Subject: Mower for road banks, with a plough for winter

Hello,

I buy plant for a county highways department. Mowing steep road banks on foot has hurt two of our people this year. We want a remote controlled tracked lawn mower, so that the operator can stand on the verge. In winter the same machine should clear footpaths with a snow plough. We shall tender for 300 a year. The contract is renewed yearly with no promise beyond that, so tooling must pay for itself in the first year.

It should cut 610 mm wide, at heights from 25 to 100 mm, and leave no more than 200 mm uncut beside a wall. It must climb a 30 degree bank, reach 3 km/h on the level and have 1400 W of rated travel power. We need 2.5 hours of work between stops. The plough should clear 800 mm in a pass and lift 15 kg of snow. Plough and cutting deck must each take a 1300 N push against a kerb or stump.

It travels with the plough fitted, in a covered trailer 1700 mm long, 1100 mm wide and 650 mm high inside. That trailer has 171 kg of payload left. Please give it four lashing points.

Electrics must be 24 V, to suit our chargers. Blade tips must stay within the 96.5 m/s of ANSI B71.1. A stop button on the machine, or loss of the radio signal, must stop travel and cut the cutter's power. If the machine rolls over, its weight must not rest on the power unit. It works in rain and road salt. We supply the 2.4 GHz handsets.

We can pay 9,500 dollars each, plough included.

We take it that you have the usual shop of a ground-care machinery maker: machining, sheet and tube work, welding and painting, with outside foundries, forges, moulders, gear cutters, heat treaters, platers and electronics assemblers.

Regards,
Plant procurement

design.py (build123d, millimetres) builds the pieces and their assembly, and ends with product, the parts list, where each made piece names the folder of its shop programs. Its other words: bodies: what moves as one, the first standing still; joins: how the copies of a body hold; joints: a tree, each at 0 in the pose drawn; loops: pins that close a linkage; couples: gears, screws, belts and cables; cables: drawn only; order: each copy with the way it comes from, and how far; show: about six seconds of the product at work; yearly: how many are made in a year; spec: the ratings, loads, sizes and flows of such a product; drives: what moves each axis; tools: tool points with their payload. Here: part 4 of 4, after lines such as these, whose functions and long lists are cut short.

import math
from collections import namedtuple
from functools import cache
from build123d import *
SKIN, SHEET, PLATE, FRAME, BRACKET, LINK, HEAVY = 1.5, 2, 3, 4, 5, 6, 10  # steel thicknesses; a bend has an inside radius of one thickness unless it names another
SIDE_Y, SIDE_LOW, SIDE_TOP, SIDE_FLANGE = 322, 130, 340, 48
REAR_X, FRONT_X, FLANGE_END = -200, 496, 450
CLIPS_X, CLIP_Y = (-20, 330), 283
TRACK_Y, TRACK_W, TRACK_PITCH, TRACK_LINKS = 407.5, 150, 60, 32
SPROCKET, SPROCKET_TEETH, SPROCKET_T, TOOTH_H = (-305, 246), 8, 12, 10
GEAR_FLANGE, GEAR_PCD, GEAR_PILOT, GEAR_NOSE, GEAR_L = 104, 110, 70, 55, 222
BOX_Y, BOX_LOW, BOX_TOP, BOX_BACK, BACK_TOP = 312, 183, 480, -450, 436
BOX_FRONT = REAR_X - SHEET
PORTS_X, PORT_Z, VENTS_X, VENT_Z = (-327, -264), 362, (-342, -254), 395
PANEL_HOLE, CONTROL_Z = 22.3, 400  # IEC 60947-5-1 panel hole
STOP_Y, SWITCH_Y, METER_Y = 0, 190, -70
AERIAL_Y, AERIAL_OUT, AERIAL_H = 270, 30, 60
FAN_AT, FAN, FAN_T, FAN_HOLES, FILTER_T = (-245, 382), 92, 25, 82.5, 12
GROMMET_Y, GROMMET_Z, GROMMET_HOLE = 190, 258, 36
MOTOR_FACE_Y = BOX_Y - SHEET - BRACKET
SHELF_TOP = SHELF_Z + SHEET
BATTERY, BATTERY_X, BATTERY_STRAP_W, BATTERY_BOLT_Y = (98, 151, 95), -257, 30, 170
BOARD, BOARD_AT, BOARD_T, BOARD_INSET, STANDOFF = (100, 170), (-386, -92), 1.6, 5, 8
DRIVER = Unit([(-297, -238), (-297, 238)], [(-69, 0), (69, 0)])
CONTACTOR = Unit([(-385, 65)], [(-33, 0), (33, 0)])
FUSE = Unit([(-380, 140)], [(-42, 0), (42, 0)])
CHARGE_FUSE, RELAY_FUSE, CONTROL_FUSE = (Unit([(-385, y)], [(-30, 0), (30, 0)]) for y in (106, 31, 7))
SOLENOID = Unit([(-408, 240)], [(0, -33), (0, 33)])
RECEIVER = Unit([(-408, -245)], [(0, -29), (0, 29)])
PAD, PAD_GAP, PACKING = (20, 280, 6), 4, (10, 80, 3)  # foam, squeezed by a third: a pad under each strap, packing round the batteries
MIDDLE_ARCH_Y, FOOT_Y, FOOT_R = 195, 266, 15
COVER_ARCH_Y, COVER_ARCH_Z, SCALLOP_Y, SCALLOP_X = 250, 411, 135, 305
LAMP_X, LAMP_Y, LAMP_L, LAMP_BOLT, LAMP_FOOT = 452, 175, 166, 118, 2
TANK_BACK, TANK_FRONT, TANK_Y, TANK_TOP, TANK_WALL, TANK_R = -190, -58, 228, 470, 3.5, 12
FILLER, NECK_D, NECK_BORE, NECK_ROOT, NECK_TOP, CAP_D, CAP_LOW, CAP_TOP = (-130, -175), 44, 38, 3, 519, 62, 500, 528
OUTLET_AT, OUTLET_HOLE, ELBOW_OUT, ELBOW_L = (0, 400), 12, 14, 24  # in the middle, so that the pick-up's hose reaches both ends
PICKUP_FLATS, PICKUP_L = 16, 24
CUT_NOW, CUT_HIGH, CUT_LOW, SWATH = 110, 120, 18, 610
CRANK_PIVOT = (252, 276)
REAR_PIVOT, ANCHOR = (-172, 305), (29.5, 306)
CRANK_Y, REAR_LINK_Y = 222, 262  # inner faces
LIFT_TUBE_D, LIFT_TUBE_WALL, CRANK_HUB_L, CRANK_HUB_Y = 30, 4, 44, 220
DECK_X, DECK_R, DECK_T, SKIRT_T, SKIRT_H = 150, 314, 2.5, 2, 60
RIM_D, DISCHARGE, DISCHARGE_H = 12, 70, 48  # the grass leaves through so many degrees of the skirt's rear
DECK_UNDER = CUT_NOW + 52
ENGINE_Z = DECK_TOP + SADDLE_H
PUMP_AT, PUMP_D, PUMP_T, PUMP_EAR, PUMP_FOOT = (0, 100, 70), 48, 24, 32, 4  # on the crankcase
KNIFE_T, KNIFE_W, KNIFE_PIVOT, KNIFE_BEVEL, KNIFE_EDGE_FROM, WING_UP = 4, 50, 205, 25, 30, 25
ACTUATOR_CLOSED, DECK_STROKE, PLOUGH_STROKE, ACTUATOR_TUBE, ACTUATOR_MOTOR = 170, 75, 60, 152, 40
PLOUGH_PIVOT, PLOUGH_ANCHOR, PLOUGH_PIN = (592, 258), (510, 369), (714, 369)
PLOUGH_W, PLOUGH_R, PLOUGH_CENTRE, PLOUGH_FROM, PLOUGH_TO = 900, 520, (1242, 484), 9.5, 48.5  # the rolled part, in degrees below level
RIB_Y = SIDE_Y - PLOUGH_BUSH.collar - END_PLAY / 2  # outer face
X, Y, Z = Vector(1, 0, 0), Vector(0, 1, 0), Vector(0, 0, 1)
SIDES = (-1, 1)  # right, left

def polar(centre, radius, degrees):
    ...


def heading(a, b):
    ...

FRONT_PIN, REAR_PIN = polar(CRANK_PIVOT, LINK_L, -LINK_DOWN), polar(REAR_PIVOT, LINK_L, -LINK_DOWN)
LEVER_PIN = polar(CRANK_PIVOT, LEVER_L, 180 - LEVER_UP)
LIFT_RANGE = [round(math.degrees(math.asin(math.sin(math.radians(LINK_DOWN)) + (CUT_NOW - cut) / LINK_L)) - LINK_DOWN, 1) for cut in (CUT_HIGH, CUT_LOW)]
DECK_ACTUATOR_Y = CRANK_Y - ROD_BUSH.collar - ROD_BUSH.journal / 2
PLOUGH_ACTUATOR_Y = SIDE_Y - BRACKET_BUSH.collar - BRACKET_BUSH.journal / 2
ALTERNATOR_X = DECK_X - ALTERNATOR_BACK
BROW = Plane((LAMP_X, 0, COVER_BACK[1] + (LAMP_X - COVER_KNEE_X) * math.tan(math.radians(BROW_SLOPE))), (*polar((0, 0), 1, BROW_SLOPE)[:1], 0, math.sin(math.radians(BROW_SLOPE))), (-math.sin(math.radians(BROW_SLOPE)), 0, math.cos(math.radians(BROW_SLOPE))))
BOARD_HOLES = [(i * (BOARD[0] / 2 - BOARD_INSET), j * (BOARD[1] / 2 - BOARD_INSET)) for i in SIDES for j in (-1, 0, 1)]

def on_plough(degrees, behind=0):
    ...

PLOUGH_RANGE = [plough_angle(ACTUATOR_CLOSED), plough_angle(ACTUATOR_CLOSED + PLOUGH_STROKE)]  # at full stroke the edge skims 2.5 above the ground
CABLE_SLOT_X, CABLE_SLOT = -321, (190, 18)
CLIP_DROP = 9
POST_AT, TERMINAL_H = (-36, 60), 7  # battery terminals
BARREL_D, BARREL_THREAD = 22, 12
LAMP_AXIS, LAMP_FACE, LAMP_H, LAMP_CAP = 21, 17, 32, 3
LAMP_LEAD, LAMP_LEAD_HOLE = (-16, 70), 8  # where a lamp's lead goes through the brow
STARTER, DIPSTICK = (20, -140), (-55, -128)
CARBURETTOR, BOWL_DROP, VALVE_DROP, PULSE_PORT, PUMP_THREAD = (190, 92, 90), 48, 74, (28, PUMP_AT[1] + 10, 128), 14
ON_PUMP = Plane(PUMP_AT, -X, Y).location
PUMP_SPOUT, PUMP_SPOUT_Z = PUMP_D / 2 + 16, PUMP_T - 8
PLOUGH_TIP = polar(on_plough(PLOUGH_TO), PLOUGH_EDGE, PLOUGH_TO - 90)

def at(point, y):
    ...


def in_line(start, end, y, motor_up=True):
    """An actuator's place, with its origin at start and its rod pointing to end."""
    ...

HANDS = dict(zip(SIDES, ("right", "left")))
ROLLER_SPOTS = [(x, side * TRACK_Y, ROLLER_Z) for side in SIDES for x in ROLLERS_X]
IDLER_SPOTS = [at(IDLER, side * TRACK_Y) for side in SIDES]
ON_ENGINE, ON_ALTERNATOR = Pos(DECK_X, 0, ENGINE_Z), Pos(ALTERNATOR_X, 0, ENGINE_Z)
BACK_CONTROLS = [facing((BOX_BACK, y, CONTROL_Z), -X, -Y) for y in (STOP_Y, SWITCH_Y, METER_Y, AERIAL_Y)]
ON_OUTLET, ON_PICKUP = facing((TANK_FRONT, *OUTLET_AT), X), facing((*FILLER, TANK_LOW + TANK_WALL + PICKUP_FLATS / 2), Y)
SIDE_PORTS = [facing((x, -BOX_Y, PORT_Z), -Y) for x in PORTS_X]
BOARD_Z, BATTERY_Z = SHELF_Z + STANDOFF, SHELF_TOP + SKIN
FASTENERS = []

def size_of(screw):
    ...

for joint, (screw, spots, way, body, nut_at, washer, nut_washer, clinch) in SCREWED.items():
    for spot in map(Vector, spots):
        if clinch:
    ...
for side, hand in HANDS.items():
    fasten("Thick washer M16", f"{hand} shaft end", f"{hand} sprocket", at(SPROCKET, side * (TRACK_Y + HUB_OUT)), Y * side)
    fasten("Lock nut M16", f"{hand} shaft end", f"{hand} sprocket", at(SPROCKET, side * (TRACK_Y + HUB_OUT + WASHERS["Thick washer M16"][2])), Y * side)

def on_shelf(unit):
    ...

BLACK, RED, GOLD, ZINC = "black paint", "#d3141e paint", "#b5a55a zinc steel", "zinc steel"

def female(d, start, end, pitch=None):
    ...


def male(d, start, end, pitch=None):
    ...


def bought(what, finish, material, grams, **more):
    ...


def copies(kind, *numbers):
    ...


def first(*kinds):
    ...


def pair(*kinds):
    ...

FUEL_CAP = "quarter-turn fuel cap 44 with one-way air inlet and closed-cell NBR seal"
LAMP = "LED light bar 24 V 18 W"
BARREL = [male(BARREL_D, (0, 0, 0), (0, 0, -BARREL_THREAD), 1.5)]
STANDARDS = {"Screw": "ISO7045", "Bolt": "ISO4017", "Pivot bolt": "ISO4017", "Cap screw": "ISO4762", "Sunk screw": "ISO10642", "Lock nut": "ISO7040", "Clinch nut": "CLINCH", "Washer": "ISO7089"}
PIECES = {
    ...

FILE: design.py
    "Main switch": bought("battery isolator switch 24 V 200 A", "black plastic", "PA6", 120, threads=BARREL),
    "Meter": bought("volt and hour meter 24 V", "black plastic", "ABS", 30, threads=BARREL),
    "Charge socket": bought("charge socket 24 V 5 A with cap", "chrome", "brass", 45, threads=BARREL),
    "Blanking plug": bought("blanking plug M22", "black plastic", "PA6", 6, threads=BARREL),
    "Panel nut": bought("panel nut M22x1.5", "black plastic", "PA6", 2, threads=[female(BARREL_D, (0, 0, 0), (0, 0, 5), 1.5)]),
    "Light switch": {"bought": "SWITCH rocker", "finish": "red plastic"},
    "Lamp": bought(LAMP, BLACK, "aluminium", 300),
    "Lamp lens": bought(LAMP, "#45b4e0 plastic", "PC", 12),
    "Latch": bought("toggle latch with hook", BLACK, "steel", 45),
    "Grommet": bought("open grommet 36 x 30 x 2", "black rubber", "rubber", 5),
    "Lamp grommet": bought("open grommet 8 x 5 x 1.5", "black rubber", "rubber", 0.3),
    "Edge guard": bought("edge grommet strip for 2 mm sheet", "black rubber", "rubber", 8),
    "Cable clip": bought("cable tie with push-in mount for a 6.6 hole", "black plastic", "PA6", 1.5),
    **{name: bought(f"self-adhesive foam tape {width} x {thickness}, oil-resistant", "black rubber", "foam", grams) for name, (width, _, thickness), grams in (("Pad", PAD, 5), ("Packing", PACKING, 0.4))},
    "Fuel cap": bought(FUEL_CAP, "dark grey plastic", "PA6", 42),
    "Cap seal": bought(FUEL_CAP, "black rubber", "foam", 1),
    "Tank outlet": bought("push-in tank elbow for 6 mm hose, with a barb inside", "black rubber", "rubber NBR", 8),
    "Pickup": bought("weighted fuel pick-up with strainer", "brass", "brass", 40),
    "Breather": bought("push-in tank breather with float and roll-over valve", "black rubber", "rubber NBR", 8),
    "Standoff": {"bought": f"STANDOFF M3x{STANDOFF}"},
    "Cover standoff": {"bought": f"STANDOFF M6x{STANDOFF}"},
    "Jam nut": {"bought": "ISO4032 M10"},
    "Jack nut": {"bought": "ISO4032 M8"},
    **{f.kind: {"bought": f"{STANDARDS[f.kind.rpartition(' ')[0]]} {f.kind.rpartition(' ')[2]}"} for f in FASTENERS if f.kind.rpartition(" ")[0] in STANDARDS},
    "Cup bolt M12x130": bought("DIN 603 cup head bolt M12x130", ZINC, "steel", 145, threads=[male(12, (0, 0, -130), (0, 0, -94))]),
    "Cup bolt M8x40": bought("ISO 8678 cup head bolt M8x40 with short square", ZINC, "steel", 21, threads=[male(8, (0, 0, -40), (0, 0, -18))]),
    "Wide washer M8": bought("ISO 7093 washer M8", ZINC, "steel", 6),
    "Thick washer M10": bought("DIN 6340 hardened washer 10.5 x 28 x 4", "blackened steel", "steel", 17),
    "Thick washer M16": bought("DIN 7349 washer 17 x 40 x 6", ZINC, "steel", 48),
    "Thick washer M20": bought("DIN 6916 washer 21 x 37 x 4", ZINC, "steel", 23),
}
PIECES["Pivot bolt M16x40"]["finish"] = PIECES["Pivot bolt M12x30"]["finish"] = "blackened steel"
PIECES["Bolt M12x20"]["finish"] = PIECES["Bolt M12x30"]["finish"] = GOLD

HAND_NUMBERS = list(zip((1, 2), SIDES, HANDS.values()))
ROLLER_NAMES = [f"{hand} {place} roller" for hand in HANDS.values() for place in ("front", "middle", "rear")]
BODIES = {
    "frame": first("Right side plate"),
    **{name: [f"Roller-{n}", *copies("Roller bearing outer", 2 * n - 1, 2 * n)] for n, name in enumerate(ROLLER_NAMES, 1)},
    **{f"{hand} idler": [f"Idler-{n}", *copies("Idler bearing outer", 2 * n - 1, 2 * n)] for n, _, hand in HAND_NUMBERS},
    **{f"{hand} sprocket": [f"Sprocket-{n}", f"Sprocket hub-{n}", f"Gearmotor shaft-{n}"] for n, _, hand in HAND_NUMBERS},
    "cranks": ["Crank tube-1", *pair("Crank", "Crank hub"), *copies("Liner", 1, 2, 3, 4), *copies("Rod bush", 3, 4)],
    "rear links": ["Lift tube-1", *pair("Rear link"), *copies("Liner", 5, 6)],
    "deck": [*first("Deck top", "Deck skirt", "Deck rim", "Hatch", "Saddle", "Jack lug", "Jack nut", "Engine block", "Engine shroud", "Recoil starter", "Muffler", "Fuel pump", "Alternator", "Belt"),
             *pair("Front lug", "Rear lug"), *copies("Link bush", 1, 2, 3, 4)],
    "cutter": [*first("Crankshaft", "Engine pulley", "Cutter hub", "Carrier"), *pair("Knife bush")],
    "rear knife": ["Knife-1"],
    "front knife": ["Knife-2"],
    "alternator": first("Alternator rotor"),
    "plough": [*first("Mouldboard", "Plough foot", "Plough tube", "Plough lug"), *pair("Plough rib"), "Rod bush-5"],
    **{f"{name} {part}": [f"{use} {kind}-{n}"] for name, use, n in (("right deck", "Deck", 1), ("left deck", "Deck", 2), ("plough", "Plough", 1)) for part, kind in (("actuator", "actuator"), ("rod", "actuator rod"))},
}
for f in FASTENERS:
    BODIES[f.body].append(f.name)


def joined(how, piece, *others):
    return [[piece, other, how] for other in others]


STANDOFFS = copies("Standoff", *range(1, len(BOARD_HOLES) + 1))
JOINS = [  # welds are MIG fillets
    *[join for n, _, hand in HAND_NUMBERS for join in (
        *joined("weld", f"{hand.title()} side plate-1", "Bulkhead-1", "Cross member-1", f"Doubler-{n}", f"Frame stay-{n}", *copies("Gusset", 2 * n - 1, 2 * n)),
        *joined("weld", f"Track frame-{n}", f"Frame stay-{n}", f"Tension block-{n}", *copies("Gusset", 2 * n - 1, 2 * n)),
        *joined("weld", f"Arch-{n}", f"Front post-{n}", f"Rear post-{n}", *pair("Rail tube"), *copies("Rail lug", 2 * n - 1, 2 * n)),
        *joined("weld", f"Front post-{n}", f"Front eye-{n}"),
        *joined("weld", f"Rear post-{n}", f"Rear eye-{n}"),
        *joined("weld", f"Yoke-{n}", f"Pusher-{n}"),
        *joined("weld", f"{hand.title()} motor bracket-1", "Box tub-1", "Box front-1"),
        *joined("weld", f"Crank-{n}", f"Crank hub-{n}", "Crank tube-1"),
        *joined("press", f"Crank hub-{n}", *copies("Liner", n, n + 2)),
    )],
    *[[f"{wheel} bearing {ring}-{2 * n - k}", f"{seat}-{n}", "press"] for wheel, count in (("Roller", 6), ("Idler", 2)) for n in range(1, count + 1) for k in (0, 1) for ring, seat in (("outer", wheel), ("inner", f"{wheel} axle"))],
    *joined("weld", "Box tub-1", "Box front-1", "Box back-1"),
    *joined("weld", "Box back-1", *pair("Ledge")),
    *joined("press", "Box front-1", *pair("Cover standoff")),
    *joined("weld", "Lift tube-1", *pair("Rear link")),
    *joined("press", "Lift tube-1", *copies("Liner", 5, 6)),
    *joined("weld", "Deck top-1", "Deck skirt-1", *pair("Front lug", "Rear lug")),
    *joined("weld", "Deck skirt-1", "Deck rim-1"),
    *joined("weld", "Saddle-1", "Jack lug-1"),
    *joined("weld", "Mouldboard-1", "Plough foot-1", *pair("Plough rib")),
    *joined("weld", "Plough foot-1", *pair("Plough rib")),
    *joined("weld", "Plough tube-1", "Plough lug-1", *pair("Plough rib")),
    *joined("press", "Shelf-1", *STANDOFFS),
    *[[f.joint, f.name, "press"] for f in FASTENERS if f.kind.startswith("Clinch nut")],
    *joined("glue", "Battery tray-1", *copies("Packing", 1, 2, 3, 4)),
    *joined("glue", "Battery strap-1", "Pad-1", *copies("Packing", 5, 6)),
    *joined("glue", "Tank strap-1", "Pad-2"),
    *joined("snap", "Tank-1", "Tank outlet-1", "Breather-1"),
    *joined("rests", "Pickup-1", "Tank-1"),
    *joined("snap", "Shelf-1", "Edge guard-1"),
    *joined("snap", "Right side plate-1", *pair("Cable clip")),
    *joined("snap", "Box front-1", *pair("Grommet")),
    *joined("snap", "Front cover-1", "Light switch-1", *pair("Lamp grommet")),
]


def hinge(name, on, moves, point, axis=Y, **more):
    return {"name": name, "type": "hinge", "on": on, "moves": moves, "at": list(point), "axis": list(axis), **more}


def actuator_joints(name, anchor, pin, y):
    """The case swings on its anchor and the rod slides in it."""
    drawn, (u, w) = math.dist(anchor, pin), polar((0, 0), 1, heading(anchor, pin))
    return [hinge(f"{name} actuator", "frame", f"{name} actuator", at(anchor, y)),
            {"name": f"{name} rod", "type": "slide", "on": f"{name} actuator", "moves": f"{name} rod", "at": at(pin, y), "axis": [u, 0, w]}]


JOINTS = [
    *[hinge(f"{hand} sprocket", "frame", f"{hand} sprocket", at(SPROCKET, side * TRACK_Y)) for _, side, hand in HAND_NUMBERS],
    *[hinge(f"{hand} idler", "frame", f"{hand} idler", spot) for hand, spot in zip(HANDS.values(), IDLER_SPOTS)],
    *[hinge(name, "frame", name, spot) for name, spot in zip(ROLLER_NAMES, ROLLER_SPOTS)],
    hinge("deck lift", "frame", "cranks", at(CRANK_PIVOT, -CRANK_HUB_Y - CRANK_HUB_L / 2), range=LIFT_RANGE),
    hinge("rear links", "frame", "rear links", at(REAR_PIVOT, 0)),
    hinge("deck hanger", "cranks", "deck", at(FRONT_PIN, -CRANK_Y - LINK / 2)),
    hinge("cutter", "deck", "cutter", (DECK_X, 0, ENGINE_Z), -Z),
    hinge("alternator", "deck", "alternator", (ALTERNATOR_X, 0, ENGINE_Z), -Z),
    *[hinge(name, "cutter", name, (DECK_X + end * KNIFE_PIVOT, 0, CUT_NOW), Z, slack=True) for name, end in zip(("rear knife", "front knife"), SIDES)],
    hinge("plough lift", "frame", "plough", at(PLOUGH_PIVOT, LINK / 2 - RIB_Y), range=PLOUGH_RANGE),
    *actuator_joints("right deck", ANCHOR, LEVER_PIN, -DECK_ACTUATOR_Y),
    *actuator_joints("left deck", ANCHOR, LEVER_PIN, DECK_ACTUATOR_Y),
    *actuator_joints("plough", PLOUGH_ANCHOR, PLOUGH_PIN, -PLOUGH_ACTUATOR_Y),
]
LOOPS = [{"between": between, "at": point, "axis": list(Y)} for between, point in (
    (["deck", "rear links"], at(REAR_PIN, -REAR_LINK_Y - LINK / 2)),
    (["right deck rod", "cranks"], at(LEVER_PIN, -DECK_ACTUATOR_Y)),
    (["left deck rod", "cranks"], at(LEVER_PIN, DECK_ACTUATOR_Y)),
    (["plough rod", "plough"], at(PLOUGH_PIN, -PLOUGH_ACTUATOR_Y)),
)]
COUPLES = [
    *[{"follows": f"{hand} idler", "drive": f"{hand} sprocket", "between": [f"Idler-{n}", f"Sprocket-{n}"], "belt": f"Track-{n}"} for n, _, hand in HAND_NUMBERS],
    *[{"follows": name, "drive": f"{name.split()[0]} sprocket", "between": [f"Roller-{k + 1}", f"Sprocket-{k // 3 + 1}"], "belt": f"Track-{k // 3 + 1}"} for k, name in enumerate(ROLLER_NAMES)],
    {"follows": "alternator", "drive": "cutter", "between": ["Alternator rotor-1", "Engine pulley-1"], "belt": "Belt-1"},
]
DRIVES = [
    # 700 W at 3000 rpm is 2.2 N m; 25:1 at 90 % gives 50 N m at 120 rpm, which is 3.5 km/h on eight teeth of 60 pitch
    *[{"joint": f"{hand} sprocket", "by": [f"Gearmotor-{n}", f"Gearmotor shaft-{n}"], "rated": 50, "peak": 125, "speed": 720, "brake": True} for n, _, hand in HAND_NUMBERS],
    # Two actuators of 1500 N on levers that act over 110 or more, tied by the crank tube. Only the right one is named, and the "brake" of each actuator is its self-locking screw
    {"joint": "deck lift", "by": first("Deck actuator", "Deck actuator rod"), "rated": 330, "peak": 330, "speed": 4, "brake": True},
    # 1500 N on a lever that acts over 97.9 or more. At rest it holds 440 N m: the rated 1300 N at the lowered edge and the plough's weight ask 355, and the tracks slip on paving at 400
    {"joint": "plough lift", "by": first("Plough actuator", "Plough actuator rod"), "rated": 146, "peak": 146, "speed": 4, "brake": True},
    # 3.9 kW at most at the governed 2900 rpm, straight on the cutter: 92.6 m/s at the tips, and 95.8 if the setting strays by 100, under the 96.5 of ANSI B71.1
    {"joint": "cutter", "by": ["Engine block-1", "Crankshaft-1"], "rated": 12.7, "peak": 14, "speed": 17400},
]


# ---- Order of assembly ----
def put(names, way=None, travel=None, **more):
    return [{"put": [names] if isinstance(names, str) else list(names), **({"from": list(way), "travel": travel} if way else {}), **more}]


def group(name, *steps, way=None, travel=None, **more):
    """Built aside, then brought in."""
    return [{"group": name, "steps": sum(steps, [])}, *put(f"@{name}", way, travel, **more)]


def screw_up(*joints, heads=None, nuts=None):
    """Washers, screws and nuts of these joints, or the clinch nuts of these pieces, each from its own side; heads, nuts: the way in to that side, if it is not straight."""
    steps = []
    for joint in joints:
        parts = [f for f in FASTENERS if f.joint == joint]
        for kind, way in dict.fromkeys((f.kind, tuple(f.way)) for f in parts):
            names, travel = [f.name for f in parts if (f.kind, tuple(f.way)) == (kind, way)], size_of(kind)[1] + 2 if "x" in kind else size_of(kind)[0] + 14
            way_in = heads if way == tuple(parts[0].way) else nuts
            steps += put(names, path=[list(Vector(way) * travel), list(way_in)]) if way_in else put(names, way, travel)
    return steps


def wheel(kind, n, *more, **way):
    rings = [[f"{kind} bearing {ring}-{2 * n - k}" for ring in ("outer", "inner")] for k in (1, 0)]
    return group(f"{kind.lower()} {n}", put(f"{kind} axle-{n}"), put(rings[0], -Y, 50), put(f"{kind}-{n}", Y, 100), put(rings[1], Y, 50),
                 put(f"{kind} spacer-{2 * n - 1}", -Y, 30), put(f"{kind} spacer-{2 * n}", Y, 30), *more, **way)


def each_side(steps):
    return [step for n, side, hand in HAND_NUMBERS for step in steps(n, Y * side, hand)]


def both(joint):
    return [f"{hand} {joint}" for hand in HANDS.values()]


def chassis_side(n, out, hand):
    plate = f"{hand.title()} side plate-1"
    return group(f"{hand} side", put(plate), screw_up(plate), put(f"Doubler-{n}", -out, 60), way=out, travel=70)


ORDER = [
    *group("chassis", put("Bulkhead-1"), chassis_side(1, -Y, "right"), put("Cross member-1", Y, 60), chassis_side(2, Y, "left"), each_side(lambda n, out, hand: group(
        f"{hand} track frame", put(f"Track frame-{n}"), put(f"Tension block-{n}", Z, 40), put(copies("Gusset", 2 * n - 1, 2 * n), Z, 100), put(f"Frame stay-{n}", -out, 40), way=out, travel=60))),
    *put(pair("Cable clip"), -Z, 15),
    *each_side(lambda n, out, hand: [
        *put(f"Jam nut-{n}", Z, 30), *screw_up(f"{hand} tensioner"),
        *wheel("Idler", n, group(f"{hand} yoke", put(f"Yoke-{n}"), put(f"Pusher-{n}", -X, 20), way=-X, travel=130), way=X, travel=230), *screw_up(f"{hand} idler"),
        *[step for k in range(3 * n - 2, 3 * n + 1) for step in wheel("Roller", k, way=-Z, travel=80)], *screw_up(f"{hand} rollers")]),
    *group("box", put("Box tub-1"), screw_up("Box tub-1"), put(first("Right motor bracket", "Left motor bracket"), X, 180), put("Box front-1", X, 30), screw_up("Box front-1"), put(pair("Cover standoff"), -X, 15),
           group("box back", put("Box back-1"), put(pair("Ledge"), X, 20), way=-X, travel=80), way=-X, travel=100),
    *screw_up("box"),
    *put(pair("Grommet"), -X, 20),
    *each_side(lambda n, out, hand: [
        *put([f"Gearmotor-{n}", f"Gearmotor shaft-{n}"], path=[list(-out * 161), list(Z * 320)]), *screw_up(f"{hand} gearmotor"),
        *group(f"{hand} sprocket", put(f"Sprocket hub-{n}"), put(f"Sprocket-{n}", -out, 40), screw_up(f"{hand} sprocket"), way=out, travel=100), *screw_up(f"{hand} shaft end")]),
    *group("rear links", put("Lift tube-1"), each_side(lambda n, out, hand: put(f"Rear link-{n}", out, 60)), each_side(lambda n, out, hand: put(f"Liner-{n + 4}", out, 25) + put(f"Shaft pin-{n}", out, 35)), path=[list(X * 20), list(Z * -200)]),
    *group("cranks", put("Crank tube-1"), each_side(lambda n, out, hand: [
        *group(f"{hand} crank", put(f"Crank hub-{n}"), put(f"Crank-{n}", -out, 15), way=out, travel=20),
        *put(f"Liner-{n}", -out, 25), *put(f"Liner-{n + 2}", out, 25), *put(f"Crank post-{n}", out, 55)]), way=-Z, travel=280),
    *each_side(lambda n, out, hand: [
        *screw_up(f"{hand} shaft pin", f"{hand} crank post"), *put(f"Anchor post-{n}", path=[list(-out * 60), list(Z * 100)]), *screw_up(f"{hand} anchor post"),
        *group(f"{hand} deck actuator", put([f"Deck actuator-{n}", f"Deck actuator rod-{n}"]), put(copies("Rod bush", n, n + 2), out, 30), way=-out, travel=40), *screw_up(f"{hand} anchor", f"{hand} lever"),
        *put(copies("Link bush", n, n + 2), out, 12)]),
    *group("deck",
           put("Deck top-1"), screw_up("Deck top-1"), put("Deck skirt-1", -Z, 30), put("Deck rim-1", -Z, 30), put(pair("Front lug", "Rear lug"), Z, 30),
           group("power unit", put("Saddle-1"), put("Jack lug-1", Z, 20), put(first("Alternator", "Alternator rotor"), Z, 60), screw_up("alternator"), put("Jack nut-1", Z, 30), screw_up("belt jack"),
                 put(first("Engine block", "Engine shroud", "Recoil starter", "Muffler", "Crankshaft"), Z, 120), screw_up("engine"), put("Fuel pump-1", Y, 30), screw_up("fuel pump"),
                 put("Engine pulley-1", -Z, 80), put("Belt-1", in_place="wound"), way=Z, travel=60),
           screw_up("saddle"), put("Hatch-1", -Z, 70), screw_up("hatch"),
           group("cutter", put("Carrier-1"), put("Cutter hub-1", Z, 20), screw_up("carrier"), put(pair("Knife"), -Z, 20), put(pair("Knife bush"), -Z, 20), screw_up("knives"), way=-Z, travel=100), screw_up("cutter"),
           way=-Z, travel=450),

    *each_side(lambda n, out, hand: screw_up(f"{hand} front link") + screw_up(f"{hand} rear link", heads=Z * 300 - X * 120)),
    *put(pair("Track"), in_place="wound"),
    *put("Rear flap-1", -X, 30), *put("Rear strip-1", -X, 30), *screw_up("rear flap"),
    *group("shelf", put("Shelf-1"), screw_up("Shelf-1"), put(STANDOFFS, -Z, 15), put("Edge guard-1", Z, 10), put("Control board-1", Z, 20), screw_up("board"),
           put([*pair("Motor driver"), *first("Contactor", "Main fuse", "Charge fuse", "Relay fuse", "Control fuse", "Starter solenoid", "Receiver")], Z, 70), screw_up("units"),
           put("Battery tray-1", Z, 60), put(copies("Packing", 1, 2, 3, 4), Z, 20), put("Battery-1", Z, 110), put("Battery-2", Z, 110),
           group("battery strap", put("Battery strap-1"), put(["Pad-1", *copies("Packing", 5, 6)], -Z, 110), way=Z, travel=110), screw_up("battery strap"), way=Z, travel=180),
    *screw_up("shelf front", "shelf back"),
    *put(first("Stop button", "Main switch", "Meter", "Aerial"), -X, 50), *put(copies("Panel nut", 1, 2, 3, 4), X, 42),
    *put(first("Blanking plug", "Charge socket"), -Y, 25), *put(copies("Panel nut", 5, 6), path=[list(Y * 16), list(Z * 150)]),
    *put("Tank tray-1", Z, 30), *screw_up(*both("tank tray")),
    *group("tank", put("Tank-1"), put("Pickup-1", Z, 190), put("Tank outlet-1", X, 15), put("Breather-1", Z, 15), way=Z, travel=150),
    *group("tank strap", put("Tank strap-1"), put("Pad-2", -Z, 140), way=Z, travel=140), *screw_up(*both("tank strap")),
    *put("Middle cover-1", Z, 200), *screw_up(*both("middle foot")), *each_side(lambda n, out, hand: screw_up(f"{hand} cover back", heads=out * 100)), *put(first("Fuel cap", "Cap seal"), Z, 25, turn={"at": [*FILLER, NECK_TOP], "axis": list(Z), "angle": 90}),
    *group("front panel", put("Front panel-1"), screw_up("Front panel-1"), way=X, travel=80),
    *screw_up("right panel", "left panel"),
    *each_side(lambda n, out, hand: put(f"Plough bracket-{n}", out, 20)),
    *group("rails", put(pair("Arch")), put(pair("Rail tube"), Z, 40), put(pair("Front post", "Rear post"), -Z, 40), put(copies("Rail lug", 1, 2, 3, 4), -Z, 30), put(pair("Front eye", "Rear eye"), X, 60), way=Z, travel=330),
    *screw_up("right front eye", "left front eye", nuts=Z * 300), *screw_up("right rear eye", "left rear eye"),
    *put("Fan-1", Z, 120), *put("Fan filter-1", -X, 20), *screw_up("fan"),
    *put("Front flap-1", X, 60), *put("Front strip-1", X, 60), *screw_up("front flap"),
    *group("front cover", put("Front cover-1"), *[put([f"Lamp-{n}", f"Lamp lens-{n}"], Z, 30) for n in (1, 2)], screw_up("lamps"), put(["Light switch-1", *pair("Lamp grommet")], BROW.z_dir, 20), path=[list(Z * 8), list(X * 450)]),
    *screw_up(*both("front foot"), "front cover face"),
    *group("lid", put("Lid-1"), screw_up("Lid-1"), put("Lid plate-1", Z, 10), screw_up("lid plate"), path=[list(Z * 25), list(X * -300)]),
    *each_side(lambda n, out, hand: put(f"Latch-{n}", out, 15) + screw_up(f"{hand} latch")),
    *group("plough actuator", put(first("Plough actuator", "Plough actuator rod")), put(["Bracket bush-1", "Rod bush-5"], -Y, 40), way=X, travel=100),
    *[step for name in first("Cheek spacer", "Cheek") for step in put(name, path=[list(Z * 35), list(Y * -80)])], *screw_up("plough anchor"),
    *group("plough", put("Plough tube-1"), put("Plough lug-1", Z, 30), each_side(lambda n, out, hand: put(f"Plough rib-{n}", out, 20)), put("Mouldboard-1", (3 * X + Z).normalized(), 90), put("Plough foot-1", -X, 40),
           each_side(lambda n, out, hand: put(f"Plough bush-{n}", out, 15)), way=X, travel=100),
    *screw_up("right plough pivot", "left plough pivot", nuts=Z * -280), *screw_up("plough pin", nuts=X * -150 + Z * 60),
]

# ---- Harness ----
# Leads end in ring lugs or keyed plugs, thin ones have two or more cores, and each hose has a clip at each end; only their runs are drawn
# The relay outlets J2 to J7 and their plugs have coding keys, in a different pattern at each, so that every plug fits its own outlet only
# Rails:  24 V, 125 A: two 12 V batteries in series; main fuse (slow: it bears the drivers' peak of some seconds), then the main switch (200 A). The alternator (28 V, 71 A, which is
#         the rated travel load; return through the engine's earth lead) and the charge socket (own 7.5 A fuse) feed in behind the main fuse. The starter's lead comes straight from the battery.
#         24 V travel, 70 A, 180 A peak: from the main switch through the contactor (200 A) to both drivers (16 mm2, returns to the battery's minus).
#         24 V relays, 11 A: from behind the contactor, through the 15 A relay fuse beside it, to J1.2, the made contacts of K1 to K6 and the fan.
#         24 V control, 3.2 A: from ahead of the contactor, through the 5 A control fuse beside it, to J1.1.  5 V, 0.5 A: the board's converter, for processor and receiver.
#         24 V run, 3 A: from the control rail through the stop button's NC contact (J13) to the coils of all eight relays and the made contact of K8.
# Loads:  each track motor, its Hall sensors and its brake: its driver, by one hybrid cable (3 x 6 mm2 + 7 x 0.5 mm2); each driver: speed, direction, enable from J9 and J10.
#         both deck actuators (2.5 A each): reversing relays K1 and K2 at J2.  Plough actuator (2.5 A): K3 and K4 at J3.  Their end switches are inside them.
#         lamps (1.5 A): K5 at J4, through the rocker switch.  Starter: its solenoid, whose coil K6 feeds at J5.  Ignition: K7 grounds it at J6 unless it is held open.
#         contactor coil and the engine's fuel cut-off solenoid, which is open only while it is fed: K8 at J7.  Meter: J8.  Fan: J14.  Receiver: J11, and a coax lead to the aerial.
#         flywheel brake's release solenoid (2 A), under the engine's shroud: K8 too, as the engine's own loom joins it to the fuel cut-off solenoid.
# Fuel:   the pump lifts it from the weighted pick-up, on any slope; air enters through the cap, and the breather shuts under fuel or upside down.
# Stop:   the button opens the run rail. All relays and the contactor drop, so tracks, actuators and starter lose their supply even past a welded relay; the fuel is shut off, and K7 and
#         the button's NO contact both ground the ignition. The flywheel brake loses its supply, and its spring stops the cutter. On a lost signal the processor
#         drops the relays, K8 among them, with the same result. The processor reads the run rail, and starts nothing until the button is released and the handset arms it again.
#         Its lead ends in the harness's only Micro-Fit 3.0 plug, so it can't be swapped with the fan's or the meter's XH plug.
def cable(d, colour, *stops):
    """A lead through stops (x, y, z), or (x, y, z, body) off the frame; it turns each corner on 3.5 diameters."""
    spots, through = [Vector(*stop[:3]) for stop in stops], []
    ways = [(b - a).normalized() for a, b in zip(spots, spots[1:])]
    for stop, spot, before, after in zip(stops, spots, ways[:1] + ways, ways + ways[-1:]):
        reach = 3.5 * d * math.tan(math.radians(before.get_angle(after)) / 2)
        for point, way in ((spot - before * reach, before), (spot + after * reach, after)) if reach > 1 else ((spot, after),):
            through.append([stop[3] if len(stop) > 3 else "frame", list(point), list(way)])
    return {"d": d, "finish": f"{colour} rubber", "through": through}


def over(start, end, height):
    """Up from one terminal, across, and down on the other."""
    return [start, (*start[:2], height), (*end[:2], height), end]


def out_of_box(slot_y, side, across=0, up=0):
    """Down through the shelf's slot, between and before the motors, and out through a grommet."""
    y, z = side * GROMMET_Y + across, GROMMET_Z + up
    return [(CABLE_SLOT_X, slot_y, z), (BOX_FRONT - 34, slot_y, z), (BOX_FRONT - 34, y, z), (REAR_X + 12, y, z)]


def from_board(terminal, slot_y, height):
    return [terminal, (*terminal[:2], height), (CABLE_SLOT_X, slot_y, height)]


def on(place, *point, body=None):
    return (*(place * Pos(*point)).position, *[body] * bool(body))


def board_plug(x, y, height=0):
    return (BOARD_AT[0] + x, BOARD_AT[1] + y, BOARD_Z + BOARD_T + height)


def driver_terminal(side, y):
    return (DRIVER.spots[0][0] - 45, side * (DRIVER.spots[1][1] + y), SHELF_TOP + 34)


def along_side(y):
    """Over the rear link and forward through the clips under the right side plate's flange."""
    return [(REAR_X + 70, -GROMMET_Y - 10, GROMMET_Z + 8), (REAR_X + 95, -GROMMET_Y - 45, SIDE_TOP - 12), (REAR_X + 140, y, SIDE_TOP - FRAME - CLIP_DROP), (FLANGE_END - 90, y, SIDE_TOP - FRAME - CLIP_DROP), (FLANGE_END - 60, -FOOT_Y + 10, SIDE_TOP - 12)]


RELAY_TOP, RELAY_PITCH, OUTLET_X = 56, 17.5, 35  # on the board: a row of relays, with their plugs beside them; a reversing pair shares one
TERMINALS = {"J1": (14.5, 76), "J13": (-2, 72), "J14": (32, 76), **{f"J{n}": (OUTLET_X, RELAY_TOP - row * RELAY_PITCH) for n, row in enumerate((0.5, 2.5, 4.1, 5.1, 6.1, 7.1), 2)}, "J8": (-31, 76), "J9": (-24, -77), "J10": (-43, 32), "J11": (-43, -50)}
PLUG = {name: board_plug(*spot) for name, spot in TERMINALS.items()}
POST_X, POST_TOP = BATTERY_X + POST_AT[0], BATTERY_Z + BATTERY[2] + TERMINAL_H
MINUS, PLUS = ((POST_X, side * (BATTERY[1] / 2 + POST_AT[1]), POST_TOP) for side in SIDES)
FUSE_OUT, FUSE_IN = (on(on_shelf(FUSE)[0], end * 25.5, 0, 34) for end in SIDES)
(CHARGE_FUSE_OUT, CHARGE_FUSE_IN), (RELAY_FUSE_OUT, RELAY_FUSE_IN), (CONTROL_FUSE_OUT, CONTROL_FUSE_IN) = ([on(on_shelf(fuse)[0], end * 18, 0, 18) for end in SIDES] for fuse in (CHARGE_FUSE, RELAY_FUSE, CONTROL_FUSE))
CONTROL_PIN, RELAY_PIN, GROUND_PIN = (board_plug(TERMINALS["J1"][0] + 5.08 * k, TERMINALS["J1"][1], 12) for k in (-1, 0, 1))
CONTACTOR_OUT, CONTACTOR_IN = (on(on_shelf(CONTACTOR)[0], 0, end * 12, 58) for end in SIDES)
SOLENOID_IN, SOLENOID_OUT = (on(on_shelf(SOLENOID)[0], 0, end * 14, 58) for end in SIDES)
STOP_END, SWITCH_END, METER_END, AERIAL_END = (on(place, 0, 0, -depth) for place, depth in zip(BACK_CONTROLS, (40, 40, 30, 20)))
COAX_SOCKET = on(on_shelf(RECEIVER)[0], 8, -12, 15)
CHARGE_END = on(SIDE_PORTS[1], 0, 0, -17)
LOW, MID, HIGH, TOP = (SHELF_TOP + rise for rise in (52, 110, 135, 150))  # heights at which leads cross the box
PUMP = ON_ENGINE * ON_PUMP
LOOP_R = 60  # the plough lead's slack
ROCKER_TAG = on(BROW.location, 0, 0, -17.1)
PLOUGH_LEAD = on(in_line(PLOUGH_ANCHOR, PLOUGH_PIN, -PLOUGH_ACTUATOR_Y), 32, 0, ACTUATOR_MOTOR + 25, body="plough actuator")

CABLES = [
    cable(7, "black", *[(POST_X, side * (BATTERY[1] / 2 - POST_AT[1]), POST_TOP + 3.5) for side in SIDES]),
    cable(7, "red", *over(PLUS, FUSE_IN, HIGH)),
    cable(7, "red", FUSE_OUT, (*FUSE_OUT[:2], CONTROL_Z), (SWITCH_END[0] - 5, SWITCH_Y - 9, CONTROL_Z)),
    cable(7, "red", SWITCH_END, (CONTACTOR_IN[0] + 6, SWITCH_Y, CONTROL_Z), (*CONTACTOR_IN[:2], CONTROL_Z), CONTACTOR_IN),
    *[cable(7, "red", *over(CONTACTOR_OUT, driver_terminal(side, -32), MID + 4 * side)) for side in SIDES],
    *[cable(7, "black", *over(MINUS, driver_terminal(side, -16), TOP + 4 * side)) for side in SIDES],
    *[cable(9, "black", *from_board(driver_terminal(side, 8), side * 46, LOW + 22), (CABLE_SLOT_X, side * 46, SPROCKET[1]), (CABLE_SLOT_X, side * (MOTOR_FACE_Y - GEAR_L), SPROCKET[1])) for side in SIDES],
    cable(7, "red", *over(PLUS, SOLENOID_IN, TOP)),
    cable(7, "red", *from_board(SOLENOID_OUT, -8, HIGH), *out_of_box(-8, -1, 8, -6), (40, -165, ENGINE_Z + 40, "deck"), on(ON_ENGINE, STARTER[0] - 17, STARTER[1] - 25, 60, body="deck")),
    cable(7, "black", *from_board(MINUS, -17, TOP - 4), *out_of_box(-17, -1, 0, -10), (-20, -135, ENGINE_Z + 22, "deck"), on(ON_ENGINE, -105, -20, 35, body="deck")),
    cable(7, "red", *from_board(FUSE_OUT, 8, MID), *out_of_box(8, 1, -7, -6), (ALTERNATOR_X - 20, 120, ENGINE_Z + 80, "deck"), on(ON_ALTERNATOR, 0, 35, 89, body="deck")),
    cable(7, "black", on(ON_ALTERNATOR, 62, 0, 40, body="deck"), on(ON_ENGINE, -105, 0, 40, body="deck")),
    cable(4, "red", *over(CONTACTOR_OUT, RELAY_FUSE_IN, CONTROL_Z - 10)),
    cable(4, "red", *over(RELAY_FUSE_OUT, RELAY_PIN, LOW)),
    cable(4, "red", *over(CONTACTOR_IN, CONTROL_FUSE_IN, CONTROL_Z + 10)),
    cable(3, "red", *over(CONTROL_FUSE_OUT, CONTROL_PIN, LOW - 10)),
    cable(4, "black", *over(MINUS, GROUND_PIN, HIGH + 6)),
    *[cable(4, "grey", *over(PLUG[plug], driver_terminal(side, 30), height)) for plug, side, height in (("J9", -1, LOW + 6), ("J10", 1, MID + 14))],
    *[cable(1.5, colour, *over(board_plug(TERMINALS["J11"][0], TERMINALS["J11"][1] + 2.5 * k, 7), on(on_shelf(RECEIVER)[0], 0, 12 - 2.5 * k, 15), LOW - 10 + 2 * k)) for k, colour in enumerate(("white", "red", "black"), -1)],
    cable(3, "black", COAX_SOCKET, (*COAX_SOCKET[:2], HIGH - 8), (COAX_SOCKET[0], AERIAL_Y - 30, HIGH - 8), (COAX_SOCKET[0], AERIAL_Y, CONTROL_Z), AERIAL_END),
    cable(3, "grey", PLUG["J13"], (*PLUG["J13"][:2], CONTROL_Z), (PLUG["J13"][0], STOP_Y, CONTROL_Z), STOP_END),
    cable(3, "grey", *over(PLUG["J7"], on(on_shelf(CONTACTOR)[0], 16, 0, 46), CONTROL_Z - 16)),
    cable(3, "grey", *over((STOP_END[0] - 5, STOP_Y, CONTROL_Z + 9), PLUG["J6"], MID - 12)),
    cable(3, "grey", *over(PLUG["J5"], on(on_shelf(SOLENOID)[0], 13, 0, 46), TOP + 6)),
    cable(3, "grey", PLUG["J8"], (*PLUG["J8"][:2], CONTROL_Z), (METER_END[0] + 30, METER_Y, CONTROL_Z), METER_END),
    cable(3, "grey", PLUG["J14"], (*PLUG["J14"][:2], FAN_AT[1]), (BOX_BACK + 50, *FAN_AT), (BOX_BACK + SHEET + FAN_T, *FAN_AT)),
    *[cable(3, colour, CHARGE_END, (CHARGE_END[0], CHARGE_END[1] + 25, PORT_Z), (CHARGE_END[0], CHARGE_END[1] + 60, height), (*end[:2], height), end) for colour, end, height in (("black", MINUS, HIGH), ("red", CHARGE_FUSE_IN, TOP + 6))],
    cable(3, "red", *over(CHARGE_FUSE_OUT, FUSE_OUT, LOW)),
    cable(3, "black", *from_board(PLUG["J6"], 24, LOW + 12), *out_of_box(24, 1, 0, -10), (20, 140, ENGINE_Z + 60, "deck"), on(ON_ENGINE, -25, 100, 125, body="deck")),
    cable(3, "black", *from_board(PLUG["J7"], 16, LOW + 18), *out_of_box(16, 1, 6, -7), (20, 146, ENGINE_Z + 40, "deck"), on(ON_ENGINE, 60, 120, 22, body="deck"),
          on(ON_ENGINE, CARBURETTOR[0] - 10, CARBURETTOR[1], CARBURETTOR[2] - VALVE_DROP + 6, body="deck")),
    *[cable(5, "black", *from_board(PLUG["J2"], side * 32, LOW), *out_of_box(side * 32, side, -side * 7, 6), (-40, side * DECK_ACTUATOR_Y, GROMMET_Z - 30),
            *[on(in_line(ANCHOR, LEVER_PIN, side * DECK_ACTUATOR_Y, False), 32, 0, ACTUATOR_MOTOR + rise, body=f"{hand} deck actuator") for rise in (48, 25)]) for side, hand in HANDS.items()],
    cable(5, "black", *from_board(PLUG["J3"], -64, LOW), *out_of_box(-64, -1, -8, 0), *along_side(-CLIP_Y - 2.5), (FLANGE_END - 50, -FOOT_Y + 10, COVER_ARCH_Z - 20), (FLANGE_END - 45, -SIDE_Y - 6, COVER_ARCH_Z + 10),
          *[(x, -SIDE_Y - 4 + 4 * k, z) for k, (x, z) in enumerate(polar((PLOUGH_LEAD[0] - LOOP_R, PLOUGH_LEAD[2]), LOOP_R, angle) for angle in (150, 115, 85, 55, 25))], PLOUGH_LEAD),
    cable(4, "black", *from_board(PLUG["J4"], -74, LOW - 8), *out_of_box(-74, -1, -2, 9), *along_side(-CLIP_Y + 3), (FLANGE_END - 40, -FOOT_Y + 30, COVER_ARCH_Z + 10), (ROCKER_TAG[0] - 8, 0, COVER_ARCH_Z + 10), ROCKER_TAG),
    *[cable(4, "black", (ROCKER_TAG[0], side * 2.4, ROCKER_TAG[2] + 2), *[on(BROW.location, LAMP_LEAD[0], side * y, z) for y, z in ((LAMP_LEAD[1], -18), (LAMP_LEAD[1], LAMP_AXIS), (LAMP_Y - LAMP_L / 2, LAMP_AXIS))]) for side in SIDES],
    # fuel hoses: from the pick-up to the tank's outlet, from there to the pump, and on to the carburettor's bowl; then the pump's pulse hose
    cable(6, "black", on(ON_PICKUP, 0, 0, PICKUP_L / 2 + 5), on(ON_PICKUP, 0, 0, 90), (FILLER[0], *OUTLET_AT), on(ON_OUTLET, 0, 0, -10)),
    cable(9, "black", on(ON_OUTLET, ELBOW_L, 0, ELBOW_OUT), on(ON_OUTLET, 150, 0, ELBOW_OUT), on(ON_ENGINE, -130, 150, 110, body="deck"), *[on(PUMP, x, 0, PUMP_SPOUT_Z, body="deck") for x in (PUMP_SPOUT + 40, PUMP_SPOUT)]),
    cable(9, "black", *[on(PUMP, -x, 0, PUMP_SPOUT_Z, body="deck") for x in (PUMP_SPOUT, PUMP_SPOUT + 20)], on(ON_ENGINE, 100, 112, 52, body="deck"), on(ON_ENGINE, 140, 96, 52, body="deck"), on(ON_ENGINE, 170, 92, 52, body="deck")),
    cable(8, "black", *[on(PUMP, 0, 0, z, body="deck") for z in (PUMP_T + 10, PUMP_T + 40)], *[on(ON_ENGINE, PULSE_PORT[0], y, PULSE_PORT[2], body="deck") for y in (PUMP_AT[1] + PUMP_T + 40, PULSE_PORT[1])]),
]

product = {
    "name": "Radio-controlled tracked mower with snow plough",
    "yearly": 300,
    "pieces": PIECES,
    "bodies": BODIES,
    "joins": JOINS,
    "joints": JOINTS,
    "loops": LOOPS,
    "couples": COUPLES,
    "drives": DRIVES,
    "tools": [{"on": "Mouldboard-1", "at": at(PLOUGH_TIP, 0), "payload_kg": 15}],  # the snow that the plough lifts: an estimate
    "cables": CABLES,
    "order": ORDER,
    "show": [
        {"move": {"deck lift": LIFT_RANGE[1], "cutter": 720}, "seconds": 1.2},
        {"move": {"right sprocket": 360, "left sprocket": 360, "cutter": 2520}, "seconds": 1.5, "steady": True},
        {"move": {"deck lift": LIFT_RANGE[0], "plough lift": PLOUGH_RANGE[1] - 1}, "seconds": 1.2},
        {"light": True, "move": {"right sprocket": 720, "left sprocket": 720}, "seconds": 1.2, "steady": True},
        {"move": {"plough lift": PLOUGH_RANGE[0], "right sprocket": 900, "left sprocket": 540}, "seconds": 1.2},
    ],
    "spec": {"grams": 171000, "size": [None, 965, 582], "volts": 24, "watts": 1400,
             "flows": [{"of": "petrol", "bar": 0, "in": (*FILLER, TANK_TOP), "out": on(ON_OUTLET, ELBOW_L - 2, 0, ELBOW_OUT), "bore": 3},
                       {"of": "petrol", "bar": 0.2, "in": on(PUMP, PUMP_SPOUT - 2, 0, PUMP_SPOUT_Z), "out": on(PUMP, 2 - PUMP_SPOUT, 0, PUMP_SPOUT_Z), "bore": 3}],
             "loads": [{"on": "Mouldboard-1", "newtons": 1300, "way": list(-X), "at": at(on_plough(PLOUGH_TO - 8), 0)},  # both tracks push at their rated torque: on snow,
                       {"on": "Deck rim-1", "newtons": 1300, "way": list(-X), "at": (DECK_X + DECK_R + RIM_D, 0, DECK_UNDER - SKIRT_H + RIM_D / 2)}]},  # or against a stump
}
